**Product**
Long-endurance utility quadcopter with a stabilised camera, for patrol, search and light delivery.

**Who needs it**
A rental firm that hires aircraft to police, rescue and forestry crews. Hirers change weekly, travel by car and handle the aircraft roughly. The firm's own workshop inspects and repairs it between hires.

**Flight**
- Mass 11 kg with batteries and camera, without loads
- Payload 5 kg, as two loads of 2.5 kg
- 50 minutes in hover without payload
- Set down at 1 m/s with full payload without damage
- Camera turns 130° to each side and tilts from level to straight down

**Size**
- In flight, at most 1,850 mm either way over the blade tips
- Packed, with batteries and camera in place, at most 1,000 × 500 × 250 mm

**Handling**
- One person makes it ready to fly in five minutes, without tools
- Batteries are changed without tools
- Damage to the frame must show to the eye
- Blades, legs and arms are replaced with hand tools

**Environment**
- Rain and spray: IP45

**Must fit**
- The firm's loads sit on standard camera quick-release plates. Each takes battery power and one trigger signal through a three-pin M8 plug.

**Business**
- 100 aircraft a year
- Parts and assembly under 5,000 dollars, without batteries, camera and radio
- The design will change as hirers report back, so tooling must stay small

**Maker**
A small aircraft builder with its own assembly and test shop. It buys from the usual trade suppliers of machined, sheet, cast, moulded, printed and composite parts, and of assembled circuit boards.

**Design reasoning**

**What fifty minutes and a rough landing ask**

At 11 kg each rotor lifts 27 N in hover; with 5 kg of payload it lifts 39 N. For control I want nearly twice that, so I set full thrust at 75 N a rotor and test the frame at 82 N.

Landing is harder on the frame. If frame and feet stop 16 kg from 1 m/s like a spring within 10 mm, each leg sees 4 kg × (1 m/s)² / 0.01 m = 400 N, and everything on board sees about 10 g.

**Large, slow rotors**

Hover power falls as the disc grows. Discs of 784 mm need about 910 W at 11 kg. Discs of 610 mm would need 784/610 times as much, 1,170 W, and two packs of 25.9 V and 16 Ah (829 Wh) would be flat after 43 minutes. With 784 mm they last 55.

The rotors stand 890 mm apart across and 824 mm along, which leaves 40 mm between discs. The whole measures 1,674 × 1,608 mm over the tips.

**An H that folds beside its body**

An X frame with arms from the body's corners is the obvious rival. Its arms would be about 450 mm long, so the two on one side overlap when folded, and one must lie outside the other's motor. From the middle that makes 94 (body) + 86 (motor) + 15 (half a tube) + 68 (blade edge) = 263 mm, or 526 mm in all. The case allows 500.

In an H the arms fold in from the ends of two cross tubes, and the motors come to rest one behind the other, 131 mm apart. Folded, with the blades along the arms and the legs up, it measures 907 × 449 × 215 mm. The spines also leave a straight bay for batteries and a nose for the camera.

**Tubes that dent where you can see it**

Carbon tube of the same section would save about 0.47 kg over 3.07 m. But it can crack inside without a mark, and it costs more. I take 6061 tube, 30 mm across with a 1.5 mm wall, and pay in mass.

The tubes' worst section is the cross tube at the tee: 400 N × 270 mm = 108 N m, on about 720 mm³ once rivet holes and cable way are out. That is 150 MPa against a yield of 276.

Stiffness sets the wall. I estimate the empty frame to flap at 37 Hz, with the rotors at 30 turns a second. A 1 mm wall loses 30% of the stiffness and would bring that to 31 Hz.

Tees, hinges and motor mounts share one slit sleeve with two clamp screws and two blind rivets, so one way of machining and one jig method serve these joints.

**A lock that takes up its own wear**

An over-centre latch is quicker, but it loses its grip as the joint wears. I use half cones on the two hinge flanges and a cup with an 8° inside cone, drawn on by an M5 screw and a captive lever. The cup can travel 1.5 mm further, which takes up 0.2 mm of radius.

Full thrust bends the joint with 75 N × 313 mm = 23.5 N m, less about 3 for the arm's own weight. The test load of 82 N asks 22.7. With a pull of 1.4 kN on the cup the joint would stay shut up to only 22 N m at a friction of 0.3, so 1.7 N m at the lever draws it on with 1.7 kN. I estimate that the joint then stays shut up to 42 N m with a friction of 0.15 and 27 with 0.3. Two friction bushes hold a folded arm with 1.6 N m. A sealed plug in the cross tube's end lets the arm come off.

**Rotor, motor and blade**

Torque follows thrust: 3 N m at 75 N, so 1.6 N m in hover at 16 kg. An 8110 outrunner gives 1.8 rated and 3 at peak, so it drives the hub directly. Two 6900 bearings carry the shaft, the upper one under a lip that takes the thrust.

The mount is an investment casting in A356. It forms tube sleeve, motor seat and controller housing in one, its side walls cast 3 mm thick; seats and holes are machined.

Blades are what hirers break, and 800 a year justify two moulds. They are PA6-GF30 with a solid root 21 × 6.2 mm. I estimate 3.8 N m and 840 N of pull at the washers' edge at the peak: 3,800/135 + 840/130 = 35 MPa. Each turns on a steel bush, and spinning opens it.

**Legs that snap home**

Each leg is a 10 mm tube of 7075 with a 1.5 mm wall. It folds on a screw inboard of its axis, so the landing load shuts it against its saddle. A sprung latch hooks by itself. The tube yields at 503 MPa × 74.6 mm³ / 189 mm = 199 N sideways at the foot.

**A sealed body without a body mould**

A moulded shell needs a tool, and a new one at each change. Flat panels need only a new cutting file. Two decks stand 38 mm apart on clamps that grip the spines, with routed phenolic laminate as walls and hood. Tabs locate the panels and sealant closes the seams. The upper deck is aluminium, because it sheds the radio's heat.

Below hangs a cage of four milled hangers, a tray and a rear gate on two thumb screws. A 7075 cross bar carries the two bought quick-release bases. It is 3 mm thick at its ends and 5 under the body, for an estimated 280 MPa in the hard landing.

**Camera**

Three hollow-shaft gimbal motors drive pan, roll and tilt directly. The tilt motor hangs 27 mm beside the roll axis: 0.033 kg × 9.81 × 0.027 m = 0.009 N m, against 0.04 rated. Pan arm and yoke are bent 3 mm sheet. Four silicone dampers carry the whole.

**Power and leads**

The packs in series give 51.8 V. A board between the decks fuses each arm at 25 A; an arm takes 20 A at the peak. Two power leads and a signal lead run inside spine, cross tube and arm, and coil in the arm so that the fold can draw on them. Two M8 outlets serve the loads.

**Assembly and service**

The H is squared, clamped and riveted, and a line of brittle lacquer is drawn across each tee's bond. Then it is laid in the lower clamps and closed by the upper deck. Boards, hood and cage follow, then arms and gimbal. Batteries go in last, so nobody works on a live bus. A blade comes off by its hub plate's two bolts, a leg by one screw and nut, an arm by its lock, hinge pin and plug.

**Check against the brief**

- Mass 11 kg: missed. I estimate 12.6 kg, the price of aluminium and laminate. Packs with more energy per kilogram and leaner milled parts must take out 1.6 kg and what the catches and sprung legs add, and will cost more. Such packs must still give the four arms 4 × 20 = 80 A at the peak.
- 50 minutes: missed at that mass. Power rises by (12.6/11)^1.5 to about 1,115 W, and the packs are flat after 45 minutes. At 11 kg, 829 Wh last 55 again, but only down to empty and on an estimated 910 W. Fifty minutes take 758 Wh, or 91%, so the new packs must also hold a landing reserve, and hover power is to be measured.
- Payload 5 kg: met on thrust, 300 N against 173 N of weight. Hover then takes 1.73 N m of the rated 1.8. That is 4% on estimates, so lasting hover isn't shown: the mass must come down, and the motor needs a heat run.
- Landing at 1 m/s: not met yet, and to be tested once changed. At 17.6 kg each leg sees 440 N, which puts 165 MPa on the cross tube. 440 N × 202 mm = 89 N m at the hinge is more than the lock keeps shut, so the joint will gape for an instant. With the rotors still lifting, 43 N × 313 mm less 3 N m takes 10.5 of the lock's 27 N m and leaves 82 N for each leg. Sprung, telescoping legs must therefore stop the aircraft over up to 4.4 kg × (1 m/s)² / 82 N = 54 mm, and the room for that in the legs and under the loads is to be checked; they add mass.
- Camera: met, ±150° of pan and 90° down.
- Size in flight: met, 1,674 × 1,608 mm. Packed: met, 907 × 449 × 215 mm.
- Ready in five minutes: to be tested; four locks of seven turns, no tools.
- Battery change without tools: met; two thumb screws, two straps, two plugs.
- Visible damage: met for dents in the tubes; a failing bond in a tee or a crack in a cast mount may not show by itself. So the mounts wear light enamel, and the line of brittle lacquer crosses each tee's bond on the inboard side, where the tube lies bare. Whether both faults then show is to be tried on a cracked mount and a loosened tee; until then the workshop must check these by hand. A fatigue crack at a tube's rivet holes hides inside tee or sleeve; a way to find it, or a safe life for the tubes, is to be worked out before release.
- Repair with hand tools: met, but an arm's hinge pin is a press fit that must be driven out with a punch, and blades must be replaced in balanced pairs.
- IP45: not met yet. Packs in shrink film and plain XT90 plugs hang in the spray, and the gap under each magnet ring, over 3 mm, admits the 1 mm test wire. Packs and plugs need sealing and the gap a guard; then it is to be tested.
- Loads' plugs: met, one three-pin M8 outlet for each base, with battery power and trigger. Plates: not shown. The bases' groove is 26 mm at its widest, and common Arca plates measure 38; the firm must say which it uses, and the bases must suit.
- 100 a year with small tooling: met; the blade moulds and the mount's wax tool are the main ones.
- Cost: not costed; the sum against 5,000 dollars needs suppliers' quotes before release. Aluminium tube, flat panels and the shared sleeve serve it.

Weak spots: no second catch backs up an arm lock. Should a lock work loose in flight, the arm folds and the aircraft falls, so each hinge needs a sprung catch that holds the arm open by itself; its hook, its release and the room for it beside the cup are to be worked out. The lock's 1.7 N m takes a push of 1.7 N m / 24 mm = 71 N on the lever's pad, and whether every hirer gives it that is to be tried. With about 3 kg on the bar the flapping mode crosses the hover speed, which needs a vibration run, and, if it shakes, a thicker tube wall, whose mass must be saved elsewhere. The blades still need spin and fatigue tests.

The model that follows has no catches and no sprung legs yet, and has still to lose the mass. These three and the open points above hold up its release.

design.py (build123d, millimetres) builds the pieces and their assembly, and ends with product, the parts list, where each made piece names the folder of its shop programs. Its other words: cables: drawn only; order: each copy with the way it comes from, and how far; show: about six seconds of the product at work; carries: the load of its use; yearly: how many are made in a year; spec: the ratings, loads, sizes and flows of such a product; tools: tool points with their payload; balances: it walks, flies, swims or balances. Part 1 of 4:

FILE: design.py
"""Long-endurance utility quadcopter: H frame, folding arms, legs and blades, gimbal camera.

x runs along the cross tubes, y to the rear, z up.
"""
import math

from build123d import *


# ---- Layout
TUBE_Z = 245  # plane of the H
CROSS_Y, SPINE_X = 412, 64
FOLD_X, LEG_X, ROTOR_X = 132, 334, 445  # along a cross tube: parting of the hinge, leg, rotor
BODY_Y = 15  # middle of the decks
ROTOR_PARK = 45  # blades against the arm

# ---- Threads and holes (ISO metric coarse)
PITCH = {2: 0.4, 2.5: 0.45, 3: 0.5, 4: 0.7, 5: 0.8}
CLEAR = {2: 2.4, 2.5: 2.9, 3: 3.4, 4: 4.5, 5: 5.5}
SUNK_HEAD = 6.72  # ISO 10642 M3
LEAD_IN, PIN_LEAD, INSIDE_R, PRESS = 0.5, 0.3, 1.6, 0.02
WIRE_INSERT = {4: (4.9, 6), 5: (6, 7.5)}  # steel thread inserts where a screw is worked in the field: outside, length

# The wall sets the frame's modes: empty it flaps at 37 Hz against 30 turns a second in hover, and the arms swing at 43 Hz against 35 with full payload
# With about 3 kg on the cross bar the flapping mode passes the hover's speed; unbalance lies across it, and moves it a twentieth as much as it would the arms' swing
TUBE_D, TUBE_WALL = 30, 1.5
LEG_D, LEG_WALL = 10, 1.5
TEE_PORT, SPINE_PORT, SPINE_PORT_Y = 18, 14, 70  # cable ways
HOLDER_LEN, HOLDER_RIM, HOLDER_PLAY = 9, 1, 0.3  # a bung in each end of a cross tube carries the arm's socket
ARM_PLUG, ARM_PLUG_NOSE, ARM_PLUG_LEN = (6, 16), 6, 11

# ---- Slit sleeve, the same on tees, hinges and motor mounts; measured from its mouth
SLEEVE_D, SEAT_D = 34, 30.1
LUG_REACH, LUG_TIP, LUG_SCREW_Y, LUG_SEAT = 24, 7, 19.5, 5
LUG_SCREWS, LUG_END, SLIT_LEN = (6.5, 15.5), 28, 30
SLIT, SLIT_SAW = 1.2, 50
SLIT_CENTRE = SLIT_SAW / 2 + TUBE_D / 2 - 3
HEAD_BORE, SPOT_D, PIN_SEAT = 6, 7, 16.7  # the rivets' heads bear so far from the axis
RIVET_D, RIVET_HOLE, RIVET_HEAD = 3.2, 3.3, 6.7  # set wet with sealant while a jig holds the motor seats parallel; they swell to fill their holes and so clock each joint

# ---- Tee
TEE_W, TEE_MOUTH, TEE_FLOOR, TEE_PIN = 35, 58, 20, 11
TEE_BORE = TUBE_D + 0.2  # no slit closes it, so the cross tube is bonded in; a line of brittle lacquer across the bond's inboard edge cracks if it gives
TEE_JIG_X, TEE_JIG_Y, TEE_JIG_D, TEE_JIG_DEPTH = 14.5, 13, 2, 3  # holes for the squaring jig

# ---- Arm hinge; x from the parting face, y toward the body
HALF_LEN, HALF_FLOOR, HALF_PIN, HALF_WAY, WAY_EDGE = 50, 6, 22, 26, 1
RELIEF_Y, RELIEF_Z, RELIEF_DEPTH = 10, 15, 0.2  # the parting face is eased but for a land along its top and its bottom edge, clear of the pin
FLANGE_T, FLANGE_Y, FLANGE_Z, FLANGE_R = 9, 19, 18, 3
PIN_X, PIN_Y, PIN_D = -4.5, 29, 4
EAR_GAP, KNUCKLE_W, KNUCKLE_R, HEEL = 18, 17.8, 4.1, 4.3
BUSH_D, BUSH_LEN = 5.5, 8  # two friction bushes grip the pin with 1.6 N m, and keep a folded arm in up to 35 degrees of tilt
BUSH_SEAT = BUSH_D - PRESS  # the press fit carries their torque into the knuckle
FOLD_ANGLE = 90
CONE_R, CONE_H, CONE_ANGLE = 9, 6, 8  # half cones under the lock cup; they run dry, under their friction angle
NOSE_R, NOTCH_R, NOSE_SINK, NOSE_LEN = 4.5, 5, 2.7, 8  # the nose takes the lock's thread, and lies sunk to clear its nut
CUP_D, CUP_GAP, CUP_H, CUP_DEPTH, CUP_EDGE = 30, 1.5, 8.5, 6, 1.5  # it can draw on by its gap, which takes up 0.2 of radius
CUP_LEAD, CUP_BORE = 1.3, 5.2  # its mouth gathers an arm that stands 2 degrees open
LOCK_WASHER, LOCK_NUT, LOCK_PLAY = (9, 5.3, 1), (8, 2.5), 0.1  # a thin nut, set with strong threadlocker, pulls the cup off its cone
LOCK_HEAD, LOCK_HEAD_H, LOCK_KEY, LOCK_KEY_DEPTH = 8.5, 3, 4, 2.5
LOCK_FLATS, LOCK_FLATS_H, LOCK_LEN, LOCK_THREAD = 6, 2.8, 16, 14  # the lever drives the screw by two flats under its head
LEVER_LEN, LEVER_W, LEVER_T, LEVER_HUB, LEVER_H, LEVER_RAMP, LEVER_GAP, LEVER_FIT = 33, 6, 5, 14, 6.5, 10, 0.3, 0.1
BRAKE_RING, BRAKE_SEAT, BRAKE_DEPTH = (9, 1.5), 12.6, 0.9  # an O-ring under the hub, squeezed by a fifth, brakes the lever with 0.15 N m
LEVER_PAD, LEVER_PAD_W, LEVER_HOLES, LEVER_HOLE = 24, 12, (22.5, 29), 3
LOCK_TURNS, LOCK_OFF = 7, 11  # turns that free the arm, and that take the cup off

# ---- Motor mount; z from the tube's axis
MOUNT_D, MOUNT_BOTTOM, MOUNT_TOP, MOUNT_WALL, MOUNT_ROOF = 85, -13, 8, 3, 4
MOUNT_MOUTH, MOUNT_SLEEVE, MOUNT_DEPTH, MOUNT_PIN = -91, 36, 34, 15
MOUNT_SCREWS, MOUNT_LUG_END, MOUNT_SLIT = (4.5, 11.5), 23, 25
# The neck: x, width, bottom, top, corner radius
NECK = [(-57, 33.6, -16.8, 16.8, 16.6), (-51, 33.8, -16.2, 15.4, 15), (-45, 35.6, -14.6, 11.4, 10.5), (-39, 42, -13.2, 8.2, 6), (-33, 52, -12.6, 7.4, 4)]
FLUTE_Z, FLUTE_W, FLUTE_DEPTH, FLUTE_CUTTER, FLUTE_ARC = -4.5, 5, 0.6, 32, (112, 138)  # a shallow flute in each flank
MOUNT_WAY, MOUNT_WAY_Z, MOUNT_EYE, MOUNT_THROAT = 13, -3, 18, (24, 8)
FLOAT_D, FLOAT_DEPTH = 22.2, 1  # seat of the wave spring, on which the lower bearing floats
COVER_T, COVER_PLAY, COVER_SCREW_R, COVER_BOSS, COVER_THREAD = 1.5, 0.3, 35, 10, 8
COVER_RECESS, COVER_SEAL_T, COVER_SEAL_FIT = 82.5, 1, 0.8  # the cover lies sunk, on a rubber gasket: free and squeezed
ESC_L, ESC_W, ESC_H, ESC_SCREW = 54, 36, 9, 22

# ---- Motor, 8110 size
BASE_Z, BASE_D, BASE_T, BASE_SHOULDER, BASE_NOSE = 7, 80, 2, 50, 28
BASE_SEAT, BASE_PCD, BASE_THREAD, BASE_LIGHT = BASE_D + 0.1, 34, 10, 8
LEAD_R, LEAD_HOLE = 32, 9
STATOR_Z, STATOR_H, STATOR_D, STATOR_BORE, SLOTS = 16, 10, 79, 46, 36
SLOT_IN, SLOT_OUT, SLOT_W, SLOT_MOUTH, WINDING_H = 28.5, 37.5, 3, 1.2, 3
BEARING_D, BEARING_BORE, BEARING_W, BEARING_RING = 22, 10, 6, 13.8  # 6900
SPACER_LEN, LIP_D, LIP_T = 6.5, 19, 1.5
WAVE = (21.7, 18, FLOAT_DEPTH)  # a wave spring lifts the lower outer ring with 40 N, the way the thrust acts: outside, inside, fitted height
RING_D, RING_WALL, RING_Z, RING_TOP, RING_SEAM = 86, 1.5, 12.5, 31, 16
POLES, MAGNET_W, MAGNET_T = 42, 4.8, 1.6
BELL_EDGE, BELL_TOP, BELL_FLAT, BELL_SPIGOT, BELL_RIM = 33.5, 38, 58, 3.5, 2
BELL_RINGS, BELL_RING_DEPTH = (24.5, 27.5), 0.3  # two fine grooves in its crown
BELL_POCKETS = [(14, 30, 3.5), (14, 36, 1.5)]  # under the crown: radii and depth
SHAFT_HEAD, SHAFT_HEAD_H, SHAFT_PRESS, SHAFT_RUN, SHAFT_THREAD = 12, 2, 10.03, 9.99, 9
COLLAR_D, SHAFT_WASHER = 13.5, (12, 4.3, 3)
GLUE = 0.04  # bond line, on the diameter
BEARING_SEAT, BEARING_SLIDE = BEARING_D - 0.005, BEARING_D + 0.01  # K6 for the upper bearing, under the lip; H6 for the lower one, which floats
BEARING_TOP = BASE_Z + 2 * BEARING_W + SPACER_LEN
BELL_UNDER = BEARING_TOP + SPACER_LEN
SHAFT_END = BASE_Z + 0.8  # short of the lower bearing by more than the stack's tolerance, so that its screw clamps the inner rings

# ---- Propeller; z from the top of the bell
HUB_OUTLINE = [(46.5, 4), (43, 9), (14, 14)]  # one quarter
HUB_FLOOR, HUB_H, HUB_BLOCK, HUB_PCD, HUB_BORE, BOLT_R = 10, 18, 21, 18, SHAFT_HEAD + 0.05, 37
HUB_FOOT, HUB_RAMP = 17, 10  # the underside rises from there, by so many degrees
HUB_WINDOW_X, HUB_WINDOW = 14.5, (8, 17, 3.2)  # under the plate
PLATE_T, PLATE_SINK, PLATE_RIM, PLATE_EDGE, PLATE_EYE, PLATE_HOLE = 4, 0.8, 2.5, 1, 7, 6.2
ROOT_R, ROOT_T, ROOT_BORE, ROOT_STRAIGHT, ROOT_LEN, ROOT_TIP = 10.5, 6.2, 8.3, 24, 40, 6  # the root is solid, for thrust and centrifugal pull both stretch its underside
ROOT_DROOP = 3.5  # the top of its tongue twists with the blade, so that it is nowhere thicker than the eye
GATE_FLAT = 0.3  # on its heel, for a gate that is wide enough to pack it
DRAG_CORD, DRAG_SEAT, DRAG_DEPTH = 1.5, 11.8, 1  # an O-ring, squeezed by a fifth, gives the blade its friction
BLADE_BUSH, WASHER_D, WASHER_T = 8, 18, 0.8
BLADE_EDGE, BLADE_CAMBER, CHORD_STATIONS = 0.9, 0.04, (0, 0.04, 0.15, 0.33, 0.55, 0.8, 1)
BLADE = [(14, 9, 0, -9, 0, 4.2), (23, 11, 0.5, -11, -2, 4.2), (34, 14, 1.5, -13, -5.5, 4.2), (48, 17.5, 2.5, -19, -12, 4.2), (58, 19.5, 3, -25, -16.5, 4.2),
         (66, 20.5, 3.3, -31, -20, 4.2), (120, 20.5, 3.8, -31, -15, 3.9), (180, 18.5, 4, -28.5, -10, 3.3), (260, 16, 4, -24, -5, 2.6), (335, 12.5, 3.4, -19.5, -1, 2),
         (352, 4.5, 2.6, -18.5, -0.3, 1.6), (355, 3, 2.4, -3, 1.8, 1.2)]
BLADE_KINKS = (5, 9, 10)  # stations at which the outline has a corner

# ---- Leg; x outward from the leg's axis, z from the arm's axis
STRAP_W, STRAP_T, STRAP_FOOT, STRAP_REACH, STRAP_SCREW = 11, 1, -11.2, 23, 19.5
STRAP_SLOT, STRAP_SLOT_Z, STRAP_HOLE = (11, 3.5), 0, 2.5
SADDLE_X, SADDLE_W, SADDLE_TOP, SADDLE_BOTTOM, SADDLE_EAR, SADDLE_EAR_W = (-16, 12), 20, -11.5, -23, -19, 9
SADDLE_SEAT = TUBE_D + 0.06
PEG_D, PEG_LEN, PEG_HOLE, PEG_X = 4, 10, 4.1, 3.5  # two dowels clock the saddle; the arm's wall bears 66 N m on them, and the leg's tube yields at 48
LEDGE_X, LEDGE_Z, LEDGE_EDGE, LEDGE_BREAK, EYE_W, EYE_R = 9, -20, 0.8, 0.6, 6.45, 4.5
EYE_BUSH, EYE_BUSH_LEN, EYE_FLANGE, EYE_FLANGE_T = 5.5, 3, 9.5, 0.75
PIVOT_X, PIVOT_Z, PIVOT_BORE, FORK_R, FORK_GAP, FORK_BACK = -11.5, -29.5, 4.1, 6, 8, -6.3
SOCKET_W, SOCKET_IN, SOCKET_OUT, SOCKET_CHEEK, SOCKET_END, SOCKET_NECK, SOCKET_FLOOR, SOCKET_BORE = 15, -6.5, 10, 12.5, -56, -42, -32, 10.1
LATCH_X, LATCH_Z, LATCH_PIN, LATCH_W, LATCH_HUB, LATCH_IN, LATCH_T, LATCH_SLOT, LATCH_BACK = 9.5, -38, 3, 8, 3, 13, 3.4, 8.2, 6.3
HOOK_X, HOOK_Z, HOOK_TOP, HOOK_R, LATCH_TAIL = 9.6, LEDGE_Z + 0.3, -16, 0.8, -60  # the hook's neck yields at 2.6 kN, or 290 N inward at the foot; the leg's tube at 200 N
LATCH_HEEL = -27  # its back meets the floor of the socket's slot there, one degree past hooked
SPRING_Z, SPRING_D, SPRING_WIRE, SPRING_FREE, SPRING_COILS, SPRING_BORE, SPRING_SEAT = -50, 4, 0.5, 10.8, 6, 4.3, 1
SPRING_LEN = LATCH_IN + SPRING_SEAT - LATCH_BACK
PIN_HEAD, PIN_HEAD_T, PIN_TAIL, CLIP_GROOVE, CLIP_T = 7.5, 1, 2, 2.3, 0.6
FOOT_D, FOOT_H, FOOT_SOLE, FOOT_BORE = 13, 22, 3, 9.5
LEG_FOLD = 90

T, BAR_T, TRAY_T = 2, 3, 1.5
SLOT_PLAY, SLOT_END, TAB_R = 0.2, 1.8, 1.1  # tabs' slots, and the radius at their roots; black polyurethane sealant fills every slot and seam
DECK_GAP, DECK_X, DECK_Y, DECK_R = 38, 94, 124, 4
NOSE_X, NOSE_Y, NOSE_DIP = 74, -189, 8
CLAMP_PITCH, CLAMP_W, CLAMP_LEN, CLAMP_GAP, CLAMP_BOLT = 108, 49, 19, 1, (21, 5.5)
CLAMP_THREADS, CLAMP_POCKET, CLAMP_POCKET_DEPTH = (9.5, 7), 7, 4  # the pockets clear the hood posts' screws
WALL_X, WALL_Y, WALL_EYE = 90, 120, 30.3
WALL_H = DECK_GAP - 0.3  # low enough for the clamps to close on the spines; the rest is the sealant's bond line
TAB, SIDE_TABS, END_TABS = 25, (-87.5, -32.5, 32.5, 87.5), (-27.5, 27.5)
AERIAL_X, AERIAL_Y, AERIAL_EAR, SMA_HOLE = 104, 96, 6.5, 6.5
HATCH_X, HATCH_Y = 38, (-65, 77)  # under the hood; the power board passes through it
LID_X, LID_Y, LID_EAR, LID_POST_X, LID_POST_Y = 39.5, (-68, 80), 8, 44, (-25, 55)  # its lid carries flight board and radio, and leads the radio's heat into the deck
LID_PORTS, LID_PORT, PORT_LANE = (-2, 68), 14, 4.2  # cable ways
GROMMET_WALL = 1.2
COAX_PORT, COAX_X, COAX_Y, GIMBAL_PORT_X = 8, 24, -80, 8
THIN_LEAD, POWER_LEAD, PHASE_LEAD, HEAD_LEAD = 2.5, 3.5, 2.4, 1
VENT_Y, VENT_HOLE, VENT = 100, 16, (26, 0.3)  # the barometer's static port, in the lee between lower deck and packs; the body's 3.3 l follow the outside within 0.05 s
HOOD_X, HOOD_PLATE_X, HOOD_FRONT, HOOD_REAR, HOOD_H = 56, 60, -71, 82, 50
STEP_H, STEP_FRONT, STEP_REAR, ROOF_FRONT, ROOF_REAR, HOOD_TAIL = 20, -76, -39, 2, 120, 106
SLOPE_ANGLE, SLOPE_LEN, SLOPE_INSET, SLOPE_FOOT = 30, 52.5, 2, -41  # its foot stands on the step, which sheds its water
ROOF_TABS, STEP_TAB, SHORT_TAB, STEP_SLIDE = (30, 66), -57, 18, 2.4  # the step slides so far in under the slope's foot
GASKET_T, GASKET_FIT, GASKET_W, GASKET_OUT = 2, 1.4, 4, 1.5  # foam under the hood's rim: free, squeezed, wide, beyond the walls' middle
POST_X, STEP_POST, ROOF_POSTS = 50, -59.5, (BODY_Y, 75)
GNSS_Y, GNSS_D, GNSS_H, GNSS_SCREW, GNSS_PORT = 41, 76, 20, 20, 14
BAR_X, BAR_W = 190, 42
BAR_ROOT, BAR_TAPER, BAR_WINDOW = 5, (100, 145), (68, 26, 6)  # its underside thickens toward the body: 280 MPa when it lands at 1 m/s with full payload
CLAW_X, CLAW_SIZE, CLAW_SCREW, CLAW_EYE = 169, (40, 42, 18), (13, 9.5), 6.5  # 1/4-20 camera screw in the middle
LOWER_Z, UPPER_Z = TUBE_Z - DECK_GAP / 2 - T, TUBE_Z + DECK_GAP / 2  # undersides
HOOD_Z = UPPER_Z + T
LID_TOP = HOOD_Z + T

# ---- Battery cage
HANGER_X, HANGER_T, HANGER_W, HANGER_H, HANGER_BLOCK, HANGER_LEAN, HANGER_RIB = 83, 8, 32, 98, 20, 31, 3
HANGER_Y, HANGER_SCREW, HANGER_THREAD = (-51, 80), 11, 8
CLEAT_X, CLEAT_T, CLEAT_SCREW = 69, 4, (75.5, 7)  # each hanger's top is a cleat, screwed from below into a nut plate that is bonded on the deck
NUT_PLATE = (11, 22, 3)
STOP_Y, STOP_Z, STOP_SCREWS, STOP_POST, STOP_THREAD = (-62, 129), (-68, -35), (-60, -41), 8, 5  # z from the lower deck
GATE_X, GATE_Z, GATE_HOLE, FERRULE, KNOB = 92, sum(STOP_Z) / 2, 7.9, (10, 2), (14, 8)  # the rear stop comes off by two captive thumb screws
TRAY_X, TRAY_Y = 87, (-42, 131)
PACK, PACK_STRAPS, PACK_STRAP_W = (76, 185, 72), (22, 66), 20  # 7S 16 Ah packs
PAD_W, PAD_T, PAD_X = 25, 9, 60  # foam that presses them to the rear, squeezed by a third
TRAY_TOP = LOWER_Z - HANGER_H
TRAY_Z = TRAY_TOP - TRAY_T
PACK_Y = STOP_Y[1] - PACK[1] / 2

# ---- Electronics
BOARD_T, BOARD_R = 1.6, 3
POWER_SIZE, POWER_HOLES, POWER_POST = (72, 104), (31, 47), 8
FLIGHT_SIZE, FLIGHT_HOLES, FLIGHT_Y = (70, 52), (30.5, 21.5), 34
BUFFER_D, BUFFER_H, BUFFER_THREAD = 8, 12, 4  # gel mounts under the flight board
INERTIA_T, BOARD_SPACER = 1.5, (7, 3.2, 2)  # a steel plate of 43 g tunes them to 12 Hz, or 740 rpm, which the rotors pass on the ground; a fifth of the hover's 30 Hz gets through
PACK_PAD_X, PACK_PAD_Y, POLE_X, ARM_PLUG_X, ARM_PLUG_Y = 19, 24, 6.5, 19, 39  # on the power board: the packs' screw terminals and the arms' plugs
TERMINAL_W, TERMINAL_H, TERMINAL_HOLE, RING_LUG = 9, 7, 4.3, 9.5  # press-fit terminals M4, 130 A, and the ring lugs on them
TERMINAL_GRID, TERMINAL_PIN = 2.54, 1.475  # their twelve pins stand round the rim of a grid of four by four
GUARD_WALL, GUARD_H, GUARD_TAIL, GUARD_PLAY, GUARD_BRIDGE = 2, 14, 12, 0.4, 4  # each lug lies in a channel, so that it can't turn or reach the other pole
LOW_PLUGS = ((0, -35), (-5.5, -47.5), (5, -47.5))  # its sockets for flight board, radio and gimbal; no plug fits another's socket
PAYLOAD_PLUG_X, PAYLOAD_PLUG_Y = -29, (15, 8.5)  # and for the payloads' outlets
OUTLET_X, OUTLET_Y, OUTLET_HOLE = 38, -72, 10.2  # M8 A-coded panel sockets under the lower deck
OUTLET_D, OUTLET_PITCH, OUTLET_FACE, OUTLET_TAIL, OUTLET_FLANGE, OUTLET_NUT = 10, 0.75, 8, 7, (13, 2), (12, 2.5)
SIGNAL_X, SIGNAL_Y, RADIO_PLUG = 19, 21, (-29, -7)  # sockets on the flight board
RADIO_SIZE, RADIO_HOLES, RADIO_Y = (70, 48, 16), (30, 19), -42
XT_X, XT_BODY, XT_SCREW = 19.5, (22, 11), 15  # XT90 panel sockets

# ---- Gimbal; about the middle of the head
GIMBAL_Y, HEAD_Z = -161, 174
GIMBAL_POST, GIMBAL_POST_H, SPARE_HOLE = (29.5, 11), 25, 10
CRADLE, CRADLE_CORNER, CRADLE_EYE = (80, 68), 9, 8
DAMPER, DAMPER_H, DAMPER_D, DAMPER_NECK = (23.5, 26.5), 8, 15, 7
CONTROL_SIZE, CONTROL_SCREW = (40, 40, 16), 15
GM_D, GM_H, GM_BORE, GM_PCD, GM_THREAD = 28, 11, 5, 18, 3.5  # 2804 gimbal motor
GM_ANGLES, GM_GRIP, GM_HEAD = (60, 180, 300), 2, 4.4
HEAD_R, HEAD_FLAT, HEAD_WALL, HEAD_SEAM, HEAD_FACE = 35, 31.5, 2.5, 22, 30.5
HEAD_SCREW_Z, HEAD_BOSS, HEAD_PANEL = 21, 6.4, 32
HEAD_SEAL_T, HEAD_SEAL_FIT, HEAD_LIP = 1.5, 1, 2.5  # foam between shell and cover: free and squeezed
CAMERA_CORD, CAMERA_GLAND = 1.5, (30.4, 2.1)  # an O-ring behind the bezel
GLAND_LEAD, GLAND_LEAD_ANGLE = 1, 20  # the ring rides in on the camera, through a cone that the bezel covers
USB_PORT, USB_TONGUE, USB_Z, USB_DEPTH = (9, 3.2), (6.7, 0.8), 4.5, 6
HEAD_WELL, HEAD_WELL_D = (26.5, -15, 14), 4.4  # two small wells in the front of each flank
CAMERA_D, CAMERA_BACK, BEZEL_D, BEZEL_T, LENS_D, CAMERA_SCREW = 28, 21.5, 33, 3, 22, 6
YOKE_IN, YOKE_BACK, YOKE_T, YOKE_H, YOKE_R, YOKE_CAPS = 32.5, 37.5, 3, 20, 17, (22, 30)
YOKE_SLOT, YOKE_SLOT_Z, YOKE_SLOT_ARC = 6.5, 3, 12  # it begins where the bend does
CAP_T, CAP_H, CAP_NOTCH = 1, 3.4, 8
PAN_W, PAN_R, PAN_WAY_Y, GM_WAY = 26, 16, 24, 6
LINER_FLANGE = (8, 0.4)  # a nylon liner keeps the leads off the metal in each cable way of the arms
STOP_PIN, PAN_STOP, ROLL_STOP = 2.5, (7, 15), 16  # dowels in the pan arm end pan at 169 degrees and roll at 45
TILT_STOP, TILT_STOP_D, TILT_ARC = 8, 2, (-35, 95)  # one in the yoke runs in a groove of the head
IMU_SIZE, IMU_R, IMU_ANGLE, IMU_SCREW = (9, 17, 1.6), 19.5, 45, 5.5  # the head's inertial sensor
TILT_BEARING = (4, 9, 4, 5.6)  # 684: bore, outside, width, inner ring
TILT_SEAT = TILT_BEARING[1] + GLUE
CRADLE_Z = UPPER_Z - GIMBAL_POST_H - T
SWING_Z = CRADLE_Z - DAMPER_H - T
PAN_TOP = SWING_Z - GM_H - HEAD_Z
ROLL_BACK = YOKE_BACK + YOKE_T + GM_H

UP = (Align.CENTER, Align.CENTER, Align.MIN)
SIDES = (1, -1)
DIAGONALS = (45, 135, 225, 315)


def sin(angle):
    return math.sin(math.radians(angle))


def cos(angle):
    return math.cos(math.radians(angle))


def tan(angle):
    return math.tan(math.radians(angle))


def four(x, y, about=(0, 0)):
    return [(about[0] + i * x, about[1] + j * y) for i in SIDES for j in SIDES]


def circle(radius, angles):
    return [(radius * cos(a), radius * sin(a)) for a in angles]


# ---------------------------------------------------------------- features that pieces share

def rod(at, way, d, length, mode=Mode.ADD):
    with Locations(Plane(at, z_dir=way)):
        Cylinder(d / 2, length, align=UP, mode=mode)


def bore(at, way, d, depth, lead_in=0):
    rod(at, way, d, depth, Mode.SUBTRACT)
    if lead_in:
        with Locations(Plane(at, z_dir=way)):
            Cone(d / 2 + lead_in, d / 2, lead_in, align=UP, mode=Mode.SUBTRACT)


def pin_bore(at, way, d, length):
    """A through hole for a pin or bush, with a lead-in at each end."""
    bore(at, way, d, length, PIN_LEAD)
    bore(Vector(at) + Vector(way) * length, -Vector(way), d, PIN_LEAD, PIN_LEAD)


def blind_thread(at, way, d, depth):
    """A tapped hole, its core drilled three pitches further."""
    bore(at, way, d, depth)
    bore(at, way, d - PITCH[d], depth + 3 * PITCH[d])


def block(xs, ys, zs, mode=Mode.ADD):
    with Locations((sum(xs) / 2, sum(ys) / 2, sum(zs) / 2)):
        Box(abs(xs[1] - xs[0]), abs(ys[1] - ys[0]), abs(zs[1] - zs[0]), mode=mode)


def outline(points):
    """A sketch through the points, whichever way round they run."""
    turning = sum(a[0] * b[1] - b[0] * a[1] for a, b in zip(points, [*points[1:], points[0]]))
    with BuildSketch() as sketch:
        Polygon(*(points if turning > 0 else points[::-1]), align=None)
    return sketch.sketch


def turned(points, mode=Mode.ADD, plane=Plane.XY):
    """Revolves a profile of (radius, z) about the plane's z."""
    revolve(plane.location * (Plane.XZ * outline(points)), Axis(plane.origin, plane.z_dir), mode=mode)


def corners_at(sketch, points):
    return [v for v in sketch.vertices() if any(math.dist((v.X, v.Y), p) < 0.01 for p in points)]


def clamp_lug(end):
    """The lug of a slit sleeve: mouth at x = 0, the sleeve toward -x, the lug toward +y. It runs out in a 45 degree cone."""
    r, tip = SLEEVE_D / 2 - 0.02, math.hypot(LUG_REACH, LUG_TIP)
    touch = math.degrees(math.atan2(LUG_TIP, LUG_REACH) + math.acos(r / tip))
    with BuildPart() as lug:
        with BuildSketch(Plane.YZ):
            Polygon((LUG_REACH, -LUG_TIP), (LUG_REACH, LUG_TIP), *circle(r, (touch, -touch)), align=None)
        extrude(amount=-end - 1)
        turned([(0, 0), (0, -end - 1), (SLEEVE_D / 2 - 1, -end - 1), (SLEEVE_D / 2 + end, 0)], Mode.INTERSECT, Plane.YZ)
    return lug.part


def add_sleeve(mouth, length, lug_end=LUG_END):
    rod(mouth.origin, -mouth.x_dir, SLEEVE_D, length)
    add(mouth.location * clamp_lug(lug_end))


def cut_sleeve(mouth, depth, pin, screws=LUG_SCREWS, slit=SLIT_LEN):
    """Seat for a 30 mm tube, slit, clamp screws and the two rivets that pin the tube."""
    at, z = mouth.from_local_coords, mouth.z_dir
    bore(mouth.origin, -mouth.x_dir, SEAT_D, depth, LEAD_IN)
    with BuildSketch(mouth) as saw_cut:
        with Locations((0, SLIT_CENTRE)):
            SlotCenterToCenter(2 * (slit - SLIT_SAW / 4), SLIT_SAW)
    extrude(saw_cut.sketch, SLIT / 2, both=True, mode=Mode.SUBTRACT)
    for x in screws:
        bore(at((-x, LUG_SCREW_Y, 0)), z, CLEAR[3], SLEEVE_D / 2)
        bore(at((-x, LUG_SCREW_Y, 0)), -z, 3, SLEEVE_D / 2)
        for side in SIDES:
            bore(at((-x, LUG_SCREW_Y, side * LUG_SEAT)), z * side, HEAD_BORE, SLEEVE_D / 2)
    cut_pin_holes(at((-pin, 0, 0)), z)


def cut_pin_holes(centre, way):
    for side in SIDES:
        bore(centre, way * side, RIVET_HOLE, PIN_SEAT)
        bore(centre + way * side * PIN_SEAT, way * side, SPOT_D, 2)


# ---------------------------------------------------------------- the H

TEE_SOCKET = Plane((0, TEE_MOUTH, 0), x_dir=(0, 1, 0), z_dir=(0, 0, -1))
INNER_SOCKET = Plane((-HALF_LEN, 0, 0), x_dir=(-1, 0, 0), z_dir=(0, 0, -1))
OUTER_SOCKET = Plane((HALF_LEN, 0, 0), x_dir=(1, 0, 0), z_dir=(0, 0, 1))
MOUNT_SOCKET = Plane((MOUNT_MOUTH, 0, 0), x_dir=(-1, 0, 0), z_dir=(0, -1, 0))

# Each tube lies along x: from, to, and its holes as (x, the way out, diameter)
SPINE_SPAN = (TEE_FLOOR - CROSS_Y, CROSS_Y - TEE_FLOOR)
SPINE_HOLES = [(end * (CROSS_Y - TEE_MOUTH + TEE_PIN), (0, 0, side), RIVET_HOLE) for end in SIDES for side in SIDES]
SPINE_HOLES += [(BODY_Y + end * SPINE_PORT_Y, (0, 1, 0), SPINE_PORT) for end in SIDES]
CROSS_SPAN = (HALF_FLOOR + HOLDER_RIM - FOLD_X, FOLD_X - HALF_FLOOR - HOLDER_RIM)
CROSS_HOLES = [(end * x, (0, 0, side), RIVET_HOLE) for end in SIDES for x in (SPINE_X, FOLD_X - HALF_LEN + HALF_PIN) for side in SIDES]
CROSS_HOLES += [(end * SPINE_X, (0, 1, 0), TEE_PORT) for end in SIDES]
ARM_SPAN = (FOLD_X + HALF_FLOOR, ROTOR_X + MOUNT_MOUTH + MOUNT_DEPTH)
ARM_HOLES = [(FOLD_X + HALF_LEN - HALF_PIN, (0, 0, side), RIVET_HOLE) for side in SIDES]
ARM_HOLES += [(ROTOR_X + MOUNT_MOUTH + MOUNT_PIN, (0, side, 0), RIVET_HOLE) for side in SIDES] + [(LEG_X + side * PEG_X, (0, 0, -1), PEG_HOLE) for side in SIDES]
LEG_SPAN = (FOOT_SOLE - TUBE_Z, SOCKET_FLOOR)


def tube(span, holes):
    with BuildPart() as piece:
        with BuildSketch(Plane.YZ.offset(span[0])):
            Circle(TUBE_D / 2)
            Circle(TUBE_D / 2 - TUBE_WALL, mode=Mode.SUBTRACT)
        extrude(amount=span[1] - span[0])
        for x, way, d in holes:
            bore((x, 0, 0), way, d, TUBE_D)
    return piece.part


def make_spine_tube():
    return tube(SPINE_SPAN, SPINE_HOLES)


def make_cross_tube():
    return tube(CROSS_SPAN, CROSS_HOLES)


def make_arm_tube():
    return tube(ARM_SPAN, ARM_HOLES)


def plug_section(grown=0):
    with BuildSketch(Plane.YZ) as section:
        RectangleRounded(ARM_PLUG[0] + grown, ARM_PLUG[1] + grown, 1.5 + grown / 2)
    return section.sketch


def make_socket_holder():
    """Shuts the cross tube against water; its rim lies between the tube's end and the floor of the hinge's seat."""
    r, rim = TUBE_D / 2 - TUBE_WALL - HOLDER_PLAY / 2, TUBE_D / 2 - HOLDER_PLAY
    with BuildPart() as holder:
        turned([(0, 0), (rim, 0), (rim, -HOLDER_RIM), (r, -HOLDER_RIM), (r, LEAD_IN - HOLDER_LEN), (r - LEAD_IN, -HOLDER_LEN), (0, -HOLDER_LEN)], plane=Plane.YZ)
        extrude(plug_section(HOLDER_PLAY), -HOLDER_LEN, mode=Mode.SUBTRACT)
    return holder.part


def make_arm_socket():
    with BuildPart() as socket:
        extrude(plug_section(), -HOLDER_LEN)
        extrude(plug_section(-1.6), -ARM_PLUG_NOSE, mode=Mode.SUBTRACT)
    return socket.part


def make_arm_plug():
    with BuildPart() as plug:
        extrude(plug_section(2), ARM_PLUG_LEN)
        extrude(plug_section(PRESS - 1.6), -ARM_PLUG_NOSE)
    return plug.part


def make_tee():
    r = TEE_W / 2
    with BuildPart() as tee:
        with BuildSketch(Plane.YZ):
            Circle(r)
            Rectangle(r, TEE_W, align=(Align.MIN, Align.CENTER))
        extrude(amount=r, both=True)
        add_sleeve(TEE_SOCKET, TEE_MOUTH - r)
        for side in SIDES:
            bore((side * r, 0, 0), (-side, 0, 0), TEE_BORE, r, LEAD_IN)
        cut_sleeve(TEE_SOCKET, TEE_MOUTH - TEE_FLOOR, TEE_PIN)
        bore((0, 0, 0), (0, 1, 0), TEE_PORT, TEE_FLOOR)
        cut_pin_holes(Vector(0, 0, 0), Vector(0, 0, 1))
        for x, side in four(TEE_JIG_X, 1):
            bore((x, TEE_JIG_Y, side * r), (0, 0, -side), TEE_JIG_D, TEE_JIG_DEPTH)
    return tee.part


def add_hinge_flange(side):
    """The square flange of a hinge half on that side of the parting, with its half of the lock cone."""
    with BuildSketch(Plane.YZ) as flange:
        Rectangle(2 * FLANGE_Y, 2 * FLANGE_Z)
        fillet(flange.vertices().group_by(Axis.X)[0], FLANGE_R)
    extrude(flange.sketch, side * FLANGE_T, dir=(1, 0, 0))
    with BuildPart() as cone:
        with Locations(Plane.XZ.offset(FLANGE_Y)):
            Cone(CONE_R, CONE_R - CONE_H * tan(CONE_ANGLE), CONE_H, align=UP)
        split(bisect_by=Plane.YZ, keep=Keep.TOP if side > 0 else Keep.BOTTOM)
    add(cone.part)


NOSE_TOP = NOSE_SINK - FLANGE_Y - CONE_H


def make_inner_hinge():
    top = (0, -FLANGE_Y - CONE_H, 0)
    with BuildPart() as half:
        add_hinge_flange(-1)
        with BuildSketch():  # ears
            with Locations((PIN_X, PIN_Y)):
                Circle(FLANGE_T / 2)
                Rectangle(FLANGE_T, PIN_Y - FLANGE_Y, align=(Align.CENTER, Align.MAX))
        extrude(amount=FLANGE_Z, both=True)
        block((-FLANGE_T, 0), (PIN_Y - HEEL, PIN_Y + FLANGE_T), (-EAR_GAP / 2, EAR_GAP / 2), Mode.SUBTRACT)
        add_sleeve(INNER_SOCKET, HALF_LEN - FLANGE_T)
        bore(top, (0, 1, 0), 2 * NOTCH_R, NOSE_SINK)
        rod((0, NOSE_TOP, 0), (0, 1, 0), 2 * NOSE_R, NOSE_LEN)
        cut_sleeve(INNER_SOCKET, HALF_LEN - HALF_FLOOR, HALF_PIN)
        bore((0, 0, 0), (-1, 0, 0), HALF_WAY, HALF_FLOOR, WAY_EDGE)
        bore(top, (0, 1, 0), WIRE_INSERT[5][0], FLANGE_Y)
        pin_bore((PIN_X, PIN_Y, -FLANGE_Z), (0, 0, 1), PIN_D - PRESS, 2 * FLANGE_Z)  # for a dowel DIN 6325 m6
    return half.part


def make_outer_hinge():
    with BuildPart() as half:
        add_hinge_flange(1)
        with BuildSketch():  # knuckle; its square heel stops the fold
            Polygon((0, FLANGE_Y), (FLANGE_T, FLANGE_Y), (FLANGE_T, FLANGE_Y + 3), (PIN_X + 2, PIN_Y + KNUCKLE_R), (PIN_X - HEEL, PIN_Y + KNUCKLE_R),
                    (PIN_X - HEEL, PIN_Y + 1), (PIN_X - KNUCKLE_R, PIN_Y), (PIN_X, PIN_Y - KNUCKLE_R), (0, PIN_Y - KNUCKLE_R), align=None)
            with Locations((PIN_X, PIN_Y)):
                Circle(KNUCKLE_R)
        extrude(amount=KNUCKLE_W / 2, both=True)
        add_sleeve(OUTER_SOCKET, HALF_LEN - FLANGE_T)
        cut_sleeve(OUTER_SOCKET, HALF_LEN - HALF_FLOOR, HALF_PIN)
        bore((0, 0, 0), (1, 0, 0), HALF_WAY, HALF_FLOOR, WAY_EDGE)
        block((0, RELIEF_DEPTH), (RELIEF_Y, PIN_Y - KNUCKLE_R), (-FLANGE_Z, FLANGE_Z), Mode.SUBTRACT)
        block((0, RELIEF_DEPTH), (-FLANGE_Y - CONE_H, RELIEF_Y), (-RELIEF_Z, RELIEF_Z), Mode.SUBTRACT)
        bore((0, -FLANGE_Y - CONE_H, 0), (0, 1, 0), 2 * NOTCH_R, FLANGE_Y)
        pin_bore((PIN_X, PIN_Y, -KNUCKLE_W / 2), (0, 0, 1), BUSH_SEAT, KNUCKLE_W)
    return half.part


CUP_THROAT, CUP_FLOOR = (CONE_R - (CUP_GAP + depth) * tan(CONE_ANGLE) for depth in (CUP_LEAD, CUP_DEPTH))
CUP_CONE = [(CUP_THROAT + CUP_LEAD, 0), (CUP_THROAT, CUP_LEAD), (CUP_FLOOR, CUP_DEPTH)]


def make_lock_cup():
    """Its inside cone wedges the two halves of the hinge together. It stands still while screw and lever turn on a thrust washer:
    1.7 N m at the lever, less its brake, draws it on with 1.7 kN. With a friction of 0.15 to 0.3 on the cone, the lands stay shut up to 42 to 27 N m; full thrust asks 20.5, the test load 22.7.
    The arm's load can't drive the cup off so slim a cone, and the screw only backs it up."""
    r = CUP_D / 2
    with BuildPart() as cup:
        turned([*CUP_CONE[::-1], (r - LEAD_IN, 0), (r, LEAD_IN), (r, CUP_H - CUP_EDGE), (r - CUP_EDGE, CUP_H), (0, CUP_H), (0, CUP_DEPTH)])
        bore((0, 0, 0), (0, 0, 1), CUP_BORE, CUP_H)
    return cup.part


LOCK_TOP = LOCK_FLATS_H + LOCK_HEAD_H
LEVER_SEAT = LOCK_WASHER[2] + LOCK_FLATS_H - LEVER_GAP
LEVER_SLOT = (LOCK_FLATS + 2 * INSIDE_R, LOCK_FLATS + LEVER_FIT, INSIDE_R)
LEVER_KNEE = LEVER_HUB / 2 + (LEVER_H - LEVER_T) / tan(LEVER_RAMP)


def make_lock_screw():
    """Its shoulder bears on the thrust washer at z = 0, and its head keeps the lever on the flats."""
    r, head = 5 / 2, LOCK_HEAD / 2
    with BuildPart() as screw:
        turned([(0, -LOCK_LEN), (r - LEAD_IN, -LOCK_LEN), (r, LEAD_IN - LOCK_LEN), (r, 0), (head, 0), (head, LOCK_TOP), (0, LOCK_TOP)])
        for side in SIDES:
            block((-head, head), (side * LOCK_FLATS / 2, side * head), (0, LOCK_FLATS_H), Mode.SUBTRACT)
        bore((0, 0, LOCK_TOP), (0, 0, -1), LOCK_KEY - 0.05, LOCK_HEAD_H)
        screw_head_socket(LOCK_KEY, LOCK_TOP, LOCK_KEY_DEPTH)
    return screw.part


def make_lock_lever():
    with BuildPart() as lever:
        with BuildSketch() as plan:
            Circle(LEVER_HUB / 2)
            with Locations((LEVER_LEN / 2, 0)):
                SlotOverall(LEVER_LEN, LEVER_W)
            with Locations((LEVER_PAD, 0)):
                RectangleRounded(LEVER_W + 1, LEVER_PAD_W, 1)
            fillet([v for v in plan.vertices() if abs(abs(v.Y) - LEVER_W / 2) < 0.01 and v.X < LEVER_LEN - LEVER_W / 2 - 0.1], INSIDE_R)
        extrude(amount=LEVER_H)
        ramp = outline([(LEVER_HUB / 2, LEVER_H), (LEVER_KNEE, LEVER_T), (LEVER_LEN, LEVER_T), (LEVER_LEN, LEVER_H)])
        extrude(Plane.XZ * ramp, LEVER_PAD_W, both=True, mode=Mode.SUBTRACT)
        with BuildSketch():
            RectangleRounded(*LEVER_SLOT)
        extrude(amount=LEVER_H, mode=Mode.SUBTRACT)
        bore((0, 0, LEVER_H), (0, 0, -1), LOCK_HEAD + LEVER_FIT, LEVER_H - LEVER_SEAT, PIN_LEAD)
        bore((0, 0, 0), (0, 0, 1), BRAKE_SEAT, BRAKE_DEPTH)
        for x in LEVER_HOLES:
            bore((x, 0, 0), (0, 0, 1), LEVER_HOLE, LEVER_T)
    return lever.part


def clamp_half():
    """Two halves grip a spine between the decks."""
    with BuildPart() as clamp:
        with BuildSketch(Plane.XZ):
            with Locations((0, CLAMP_GAP / 2)):
                Rectangle(CLAMP_W, (DECK_GAP - CLAMP_GAP) / 2, align=(Align.CENTER, Align.MIN))
            Circle(TUBE_D / 2, mode=Mode.SUBTRACT)
        extrude(amount=CLAMP_LEN / 2, both=True)
    return clamp.part


def make_lower_clamp():
    with BuildPart() as clamp:
        add(clamp_half())
        for x, y in four(*CLAMP_BOLT):
            blind_thread((x, y, CLAMP_GAP / 2), (0, 0, 1), 3, CLAMP_THREADS[0])
            blind_thread((x, y, DECK_GAP / 2), (0, 0, -1), 3, CLAMP_THREADS[1])
    return clamp.part


def make_upper_clamp():
    with BuildPart() as clamp:
        add(clamp_half())
        for x, y in four(*CLAMP_BOLT):
            bore((x, y, 0), (0, 0, 1), CLEAR[3], DECK_GAP)
        for side in SIDES:
            bore((side * (SPINE_X - POST_X), 0, DECK_GAP / 2), (0, 0, -1), CLAMP_POCKET, CLAMP_POCKET_DEPTH)
    return clamp.part


# ---------------------------------------------------------------- motor and propeller

MOUNT_ROOM = MOUNT_D - 2 * MOUNT_WALL
FLUTE_R = MOUNT_D / 2 - FLUTE_DEPTH + FLUTE_CUTTER / 2
COVER_SEAT = MOUNT_BOTTOM + COVER_T
COVER_LEDGE = COVER_SEAT + COVER_SEAL_FIT

NECK_X = MOUNT_MOUTH + MOUNT_DEPTH + MOUNT_THROAT[1]
BASE_SCREWS = circle(BASE_PCD / 2, DIAGONALS)
BASE_LIGHTS = circle(BASE_PCD / 2, (0, 90, 180, 270))
COVER_SCREWS = circle(COVER_SCREW_R, DIAGONALS)
HUB_SCREWS = circle(HUB_PCD / 2, DIAGONALS)


def motor_mount_casting():
    """The mount before machining: a cup for the speed controller that flows into the sleeve."""
    with BuildPart() as mount:
        for x, width, bottom, top, radius in NECK:
            with BuildSketch(Plane.YZ.offset(x)):
                with Locations((0, (bottom + top) / 2)):
                    RectangleRounded(width, top - bottom, radius)
        loft()
        rod((0, 0, MOUNT_BOTTOM), (0, 0, 1), MOUNT_D, MOUNT_TOP - MOUNT_BOTTOM)
        add_sleeve(MOUNT_SOCKET, MOUNT_SLEEVE, MOUNT_LUG_END)
        with BuildPart(mode=Mode.SUBTRACT) as room:
            with BuildSketch(Plane.XY.offset(COVER_SEAT)) as plan:
                Circle(MOUNT_ROOM / 2)
                with PolarLocations(COVER_SCREW_R + COVER_BOSS / 2, len(DIAGONALS), DIAGONALS[0]):
                    SlotCenterToCenter(COVER_BOSS, COVER_BOSS, mode=Mode.SUBTRACT)
                fillet([v for v in plan.vertices() if math.hypot(v.X, v.Y) > MOUNT_ROOM / 2 - 0.01 and abs(v.Y) > 1], 2)
            extrude(amount=MOUNT_TOP - MOUNT_ROOF - COVER_SEAT)
            fillet(room.edges().group_by(Axis.Z)[-1], 1)
        bore((0, 0, COVER_SEAT), (0, 0, -1), MOUNT_ROOM, SLEEVE_D)
    return mount.part


def make_motor_mount():
    with BuildPart() as mount:
        add(motor_mount_casting())
        cut_sleeve(MOUNT_SOCKET, MOUNT_DEPTH, MOUNT_PIN, MOUNT_SCREWS, MOUNT_SLIT)
        bore((NECK_X, 0, 0), (-1, 0, 0), *MOUNT_THROAT)
        bore((0, 0, COVER_LEDGE), (0, 0, -1), COVER_RECESS, SLEEVE_D)
        bore((MOUNT_MOUTH, 0, MOUNT_WAY_Z), (1, 0, 0), MOUNT_WAY, -MOUNT_MOUTH - MOUNT_ROOM / 2 + 2)
        with BuildSketch(Plane.XY.offset(FLUTE_Z)):
            for side in SIDES:
                with BuildLine(mode=Mode.PRIVATE) as path:
                    CenterArc((0, 0), FLUTE_R, side * FLUTE_ARC[0], side * (FLUTE_ARC[1] - FLUTE_ARC[0]))
                SlotArc(path.wire(), FLUTE_CUTTER)
        extrude(amount=FLUTE_W, mode=Mode.SUBTRACT)
        bore((0, 0, BASE_Z), (0, 0, 1), BASE_SEAT, MOUNT_TOP)  # centres the motor
        bore((0, 0, BASE_Z), (0, 0, -1), FLOAT_D, FLOAT_DEPTH)
        for (x, y), d in [((0, 0), MOUNT_EYE), ((LEAD_R, 0), LEAD_HOLE), *((p, CLEAR[4]) for p in BASE_SCREWS)]:
            bore((x, y, MOUNT_TOP), (0, 0, -1), d, MOUNT_ROOF)
        for x, y in COVER_SCREWS:
            blind_thread((x, y, COVER_LEDGE), (0, 0, 1), 3, COVER_THREAD)
    return mount.part


def make_mount_cover():
    """Carries the speed controller and sheds its heat."""
    with BuildPart() as cover:
        with BuildSketch():
            Circle(COVER_RECESS / 2 - COVER_PLAY)
            with Locations(*COVER_SCREWS, (0, ESC_SCREW), (0, -ESC_SCREW)):
                Circle(CLEAR[3] / 2, mode=Mode.SUBTRACT)
        extrude(amount=COVER_T)
    return cover.part


def make_cover_gasket():
    with BuildPart() as gasket:
        with BuildSketch():
            Circle(COVER_RECESS / 2 - COVER_PLAY)
            RectangleRounded(ESC_W + 2, ESC_L + 2, 4, mode=Mode.SUBTRACT)
            holes(COVER_SCREWS)
        extrude(amount=COVER_SEAL_T)
    return gasket.part


BASE_PROFILE = [(BASE_NOSE / 2, BEARING_TOP + LIP_T), (BASE_NOSE / 2, STATOR_Z + STATOR_H), (STATOR_BORE / 2 - GLUE / 2 - LEAD_IN, STATOR_Z + STATOR_H),
                (STATOR_BORE / 2 - GLUE / 2, STATOR_Z + STATOR_H - LEAD_IN), (STATOR_BORE / 2 - GLUE / 2, STATOR_Z), (BASE_SHOULDER / 2, STATOR_Z),
                (BASE_SHOULDER / 2, BASE_Z + BASE_T), (BASE_D / 2, BASE_Z + BASE_T), (BASE_D / 2, BASE_Z)]


def make_motor_base():
    """Both bearings sit in one bore, under a lip that takes the thrust."""
    with BuildPart() as base:
        turned([(0, BASE_Z), (0, BEARING_TOP + LIP_T), *BASE_PROFILE])
        bore((0, 0, BASE_Z), (0, 0, 1), BEARING_SEAT, BEARING_TOP - BASE_Z)  # 6900
        bore((0, 0, BASE_Z), (0, 0, 1), BEARING_SLIDE, BEARING_W + SPACER_LEN, LEAD_IN)
        bore((0, 0, BEARING_TOP), (0, 0, 1), LIP_D, LIP_T)
        for x, y in BASE_SCREWS:
            blind_thread((x, y, BASE_Z), (0, 0, 1), 4, BASE_THREAD)
        for x, y in BASE_LIGHTS:
            bore((x, y, BASE_Z), (0, 0, 1), BASE_LIGHT, BELL_UNDER)
        bore((LEAD_R, 0, BASE_Z), (0, 0, 1), LEAD_HOLE, BASE_T)
    return base.part


def ring(outside, inside, length):
    with BuildPart() as piece:
        with BuildSketch():
            Circle(outside / 2)
            Circle(inside / 2, mode=Mode.SUBTRACT)
        extrude(amount=length)
    return piece.part


COLLAR = (COLLAR_D, BEARING_BORE + 0.1, SPACER_LEN)  # one between the inner rings, one under the bell


def make_shaft_collar():
    return ring(*COLLAR)


SHAFT_PROFILE = [(SHAFT_RUN / 2 - LEAD_IN, SHAFT_END), (SHAFT_RUN / 2, SHAFT_END + LEAD_IN), (SHAFT_RUN / 2, BELL_UNDER - 2 * LEAD_IN), (SHAFT_PRESS / 2, BELL_UNDER - LEAD_IN),
                 (SHAFT_PRESS / 2, BELL_TOP), (SHAFT_HEAD / 2, BELL_TOP), (SHAFT_HEAD / 2, BELL_TOP + SHAFT_HEAD_H - PIN_LEAD), (SHAFT_HEAD / 2 - PIN_LEAD, BELL_TOP + SHAFT_HEAD_H)]


def make_motor_shaft():
    """Pressed into the bell, and a sliding fit in the bearings; its head centres the hub."""
    with BuildPart() as shaft:
        turned([(0, SHAFT_END), *SHAFT_PROFILE, (0, BELL_TOP + SHAFT_HEAD_H)])
        blind_thread((0, 0, SHAFT_END), (0, 0, 1), 4, SHAFT_THREAD)
    return shaft.part


BELL_SEAT = RING_D / 2 - RING_WALL - GLUE / 2
BELL_INSIDE = [(BELL_SEAT - BELL_RIM, RING_TOP - BELL_SPIGOT), (BELL_SEAT - BELL_RIM, BELL_UNDER)]
BELL_SKIRT = [(BELL_SEAT - LEAD_IN, RING_TOP - BELL_SPIGOT), (BELL_SEAT, RING_TOP - BELL_SPIGOT + LEAD_IN), (BELL_SEAT, RING_TOP),
              (RING_D / 2 - LEAD_IN, RING_TOP), (RING_D / 2, RING_TOP + LEAD_IN), (RING_D / 2, BELL_EDGE)]


def make_motor_bell():
    with BuildPart() as bell:
        turned([(0, BELL_UNDER), *BELL_INSIDE[::-1], *BELL_SKIRT, (BELL_FLAT / 2, BELL_TOP), (0, BELL_TOP)])
        bore((0, 0, BELL_UNDER), (0, 0, 1), BEARING_BORE, BELL_TOP)
        for x, y in HUB_SCREWS:
            bore((x, y, BELL_UNDER), (0, 0, 1), 3, BELL_TOP)
        for inner, outer, depth in BELL_POCKETS:
            turned([(inner, BELL_UNDER), (outer, BELL_UNDER), (outer, BELL_UNDER + depth), (inner, BELL_UNDER + depth)], Mode.SUBTRACT)
        for r in BELL_RINGS:
            turned([(r - BELL_RING_DEPTH, BELL_TOP), (r, BELL_TOP - BELL_RING_DEPTH), (r + BELL_RING_DEPTH, BELL_TOP)], Mode.SUBTRACT)
    return bell.part


def stator_slots():
    with BuildSketch() as slots:
        with PolarLocations((SLOT_IN + SLOT_OUT) / 2, SLOTS):
            Rectangle(SLOT_OUT - SLOT_IN - 1, SLOT_W)
    return slots.sketch


def make_stator():
    with BuildPart() as stack:
        with BuildSketch(Plane.XY.offset(STATOR_Z)):
            Circle(STATOR_D / 2)
            Circle(STATOR_BORE / 2, mode=Mode.SUBTRACT)
            add(stator_slots(), mode=Mode.SUBTRACT)
            with PolarLocations(STATOR_D / 2, SLOTS):
                Rectangle(STATOR_D - 2 * SLOT_OUT + 2, SLOT_MOUTH, mode=Mode.SUBTRACT)
        extrude(amount=STATOR_H)
    return stack.part


def make_winding():
    with BuildPart() as winding:
        extrude(Plane.XY.offset(STATOR_Z) * stator_slots(), STATOR_H)
        with Locations((0, 0, STATOR_Z - WINDING_H), (0, 0, STATOR_Z + STATOR_H)):
            add(ring(2 * SLOT_OUT, 2 * SLOT_IN, WINDING_H))
    return winding.part


def make_magnet_ring():
    inside, outside = RING_D / 2 - RING_WALL, RING_D / 2
    with BuildPart() as rotor:
        turned([(inside, RING_Z), (outside, RING_Z), (outside, RING_SEAM - 0.4), (outside - 0.4, RING_SEAM), (outside, RING_SEAM + 0.4), (outside, RING_TOP), (inside, RING_TOP)])
        with BuildSketch(Plane.XY.offset(STATOR_Z)):
            with PolarLocations(inside - MAGNET_T, POLES):
                Rectangle(MAGNET_T + 0.2, MAGNET_W, align=(Align.MIN, Align.CENTER))
        extrude(amount=STATOR_H)
    return rotor.part


def make_speed_controller():
    with BuildPart() as unit:
        with BuildSketch():
            RectangleRounded(ESC_W, ESC_L, 4)
        extrude(amount=ESC_H)
        for side in SIDES:
            bore((0, side * ESC_SCREW, 0), (0, 0, 1), 3, 6)
    return unit.part


def hub_plan():
    half = [*HUB_OUTLINE, *((-x, y) for x, y in HUB_OUTLINE[::-1])]
    with BuildSketch() as plan:
        add(outline([*half, *((-x, -y) for x, y in half)]))
        fillet(plan.vertices(), 4)
    return plan.sketch


def make_hub():
    with BuildPart() as hub:
        extrude(hub_plan(), HUB_H)
        for side in SIDES:
            block((side * HUB_BLOCK, side * 2 * BOLT_R), (-BOLT_R, BOLT_R), (HUB_FLOOR, HUB_H), Mode.SUBTRACT)
            ramp = outline([(side * HUB_FOOT, 0), (side * (HUB_FOOT + BOLT_R), 0), (side * (HUB_FOOT + BOLT_R), BOLT_R * tan(HUB_RAMP))])
            extrude(Plane.XZ * ramp, BOLT_R, both=True, mode=Mode.SUBTRACT)
            bore((side * BOLT_R, 0, 0), (0, 0, 1), 5, HUB_FLOOR)
        with BuildSketch():
            with Locations(*[(side * HUB_WINDOW_X, 0) for side in SIDES]):
                RectangleRounded(*HUB_WINDOW)
        extrude(amount=HUB_H, mode=Mode.SUBTRACT)
        bore((0, 0, 0), (0, 0, 1), HUB_BORE, HUB_H, LEAD_IN)
        for x, y in HUB_SCREWS:
            bore((x, y, 0), (0, 0, 1), CLEAR[3], HUB_H)
    return hub.part


def make_hub_plate():
    with BuildPart() as plate:
        extrude(hub_plan(), PLATE_T)
        chamfer(plate.edges().group_by(Axis.Z)[-1], PLATE_EDGE)
        with BuildSketch(Plane.XY.offset(PLATE_T)) as panel:
            add(hub_plan())
            offset(amount=-PLATE_RIM)
            Rectangle(2 * (BOLT_R - PLATE_EYE), 2 * BOLT_R, mode=Mode.INTERSECT)
            fillet([v for v in panel.vertices() if abs(v.X) > BOLT_R - PLATE_EYE - 0.01], 2 * INSIDE_R)
        extrude(amount=-PLATE_SINK, mode=Mode.SUBTRACT)
        with Locations(*HUB_SCREWS):
            Hole(PLATE_HOLE / 2)
        with Locations((BOLT_R, 0), (-BOLT_R, 0)):
            Hole(CLEAR[5] / 2)
    return plate.part


def blade_point(station, t, side):
    """At that share of the chord: on the back (1), the face (-1) or the camber line (0)."""
    span, lead_y, lead_z, trail_y, trail_z, thickness = station
    camber = BLADE_CAMBER * (lead_y - trail_y) * min(1, (span - BLADE[0][0]) / 50)
    swell = (thickness - BLADE_EDGE) / 2 * 2.6 * math.sqrt(t) * (1 - t)
    return (span, lead_y + (trail_y - lead_y) * t, lead_z + (trail_z - lead_z) * t + camber * 4 * t * (1 - t) + side * (swell + BLADE_EDGE / 2))


def blade_section(station):
    """A cambered section, with a small land at each edge for the mould's parting."""
    with BuildLine() as section:
        back = Spline(*[blade_point(station, t, 1) for t in CHORD_STATIONS])
        face = Spline(*[blade_point(station, t, -1) for t in CHORD_STATIONS[::-1]])
        Line(back @ 1, face @ 0)
        Line(face @ 1, back @ 0)
    return Face(Wire(section.edges()))


def root_section(span, half, droop):
    """Across the root's tongue; its top falls toward the trailing edge by the droop."""
    return Plane.YZ.offset(span) * outline([(half, -ROOT_T / 2), (half, ROOT_T / 2), (-half, ROOT_T / 2 - droop), (-half, -ROOT_T / 2)])


def make_blade_ccw():
    """Lifts when it turns counter-clockwise, seen from above."""
    cuts = (0, *BLADE_KINKS, len(BLADE) - 1)
    with BuildPart() as blade:
        for first, last in zip(cuts, cuts[1:]):
            loft([blade_section(station) for station in BLADE[first:last + 1]])
        with BuildSketch():
            Circle(ROOT_R)
            Rectangle(ROOT_STRAIGHT, 2 * ROOT_R, align=(Align.MIN, Align.CENTER))
        extrude(amount=ROOT_T / 2, both=True)
        loft([root_section(ROOT_STRAIGHT, ROOT_R, 0), root_section(ROOT_LEN, ROOT_TIP, ROOT_DROOP)], ruled=True)
        block((-2 * ROOT_R, GATE_FLAT - ROOT_R), (-ROOT_R, ROOT_R), (-ROOT_T, ROOT_T), Mode.SUBTRACT)
        bore((0, 0, -ROOT_T / 2), (0, 0, 1), ROOT_BORE, ROOT_T)
        bore((0, 0, ROOT_T / 2), (0, 0, -1), DRAG_SEAT, DRAG_DEPTH)
    return blade.part


def make_blade_cw():
    return mirror(make_blade_ccw(), Plane.XZ)


def o_ring(inside, cord):
    with BuildPart() as rubber:
        Torus((inside + cord) / 2, cord / 2)
    return rubber.part


# A folded blade stops against the corner of the hub's block.
(_, _), (_x1, _y1), (_x0, _y0) = HUB_OUTLINE
BLOCK_CORNER = (HUB_BLOCK - BOLT_R, _y0 + (_y1 - _y0) * (HUB_BLOCK - _x0) / (_x1 - _x0))
BLADE_FOLD = round(math.degrees(math.atan2(BLOCK_CORNER[1], BLOCK_CORNER[0]) - math.asin(ROOT_R / math.hypot(*BLOCK_CORNER))), 1)
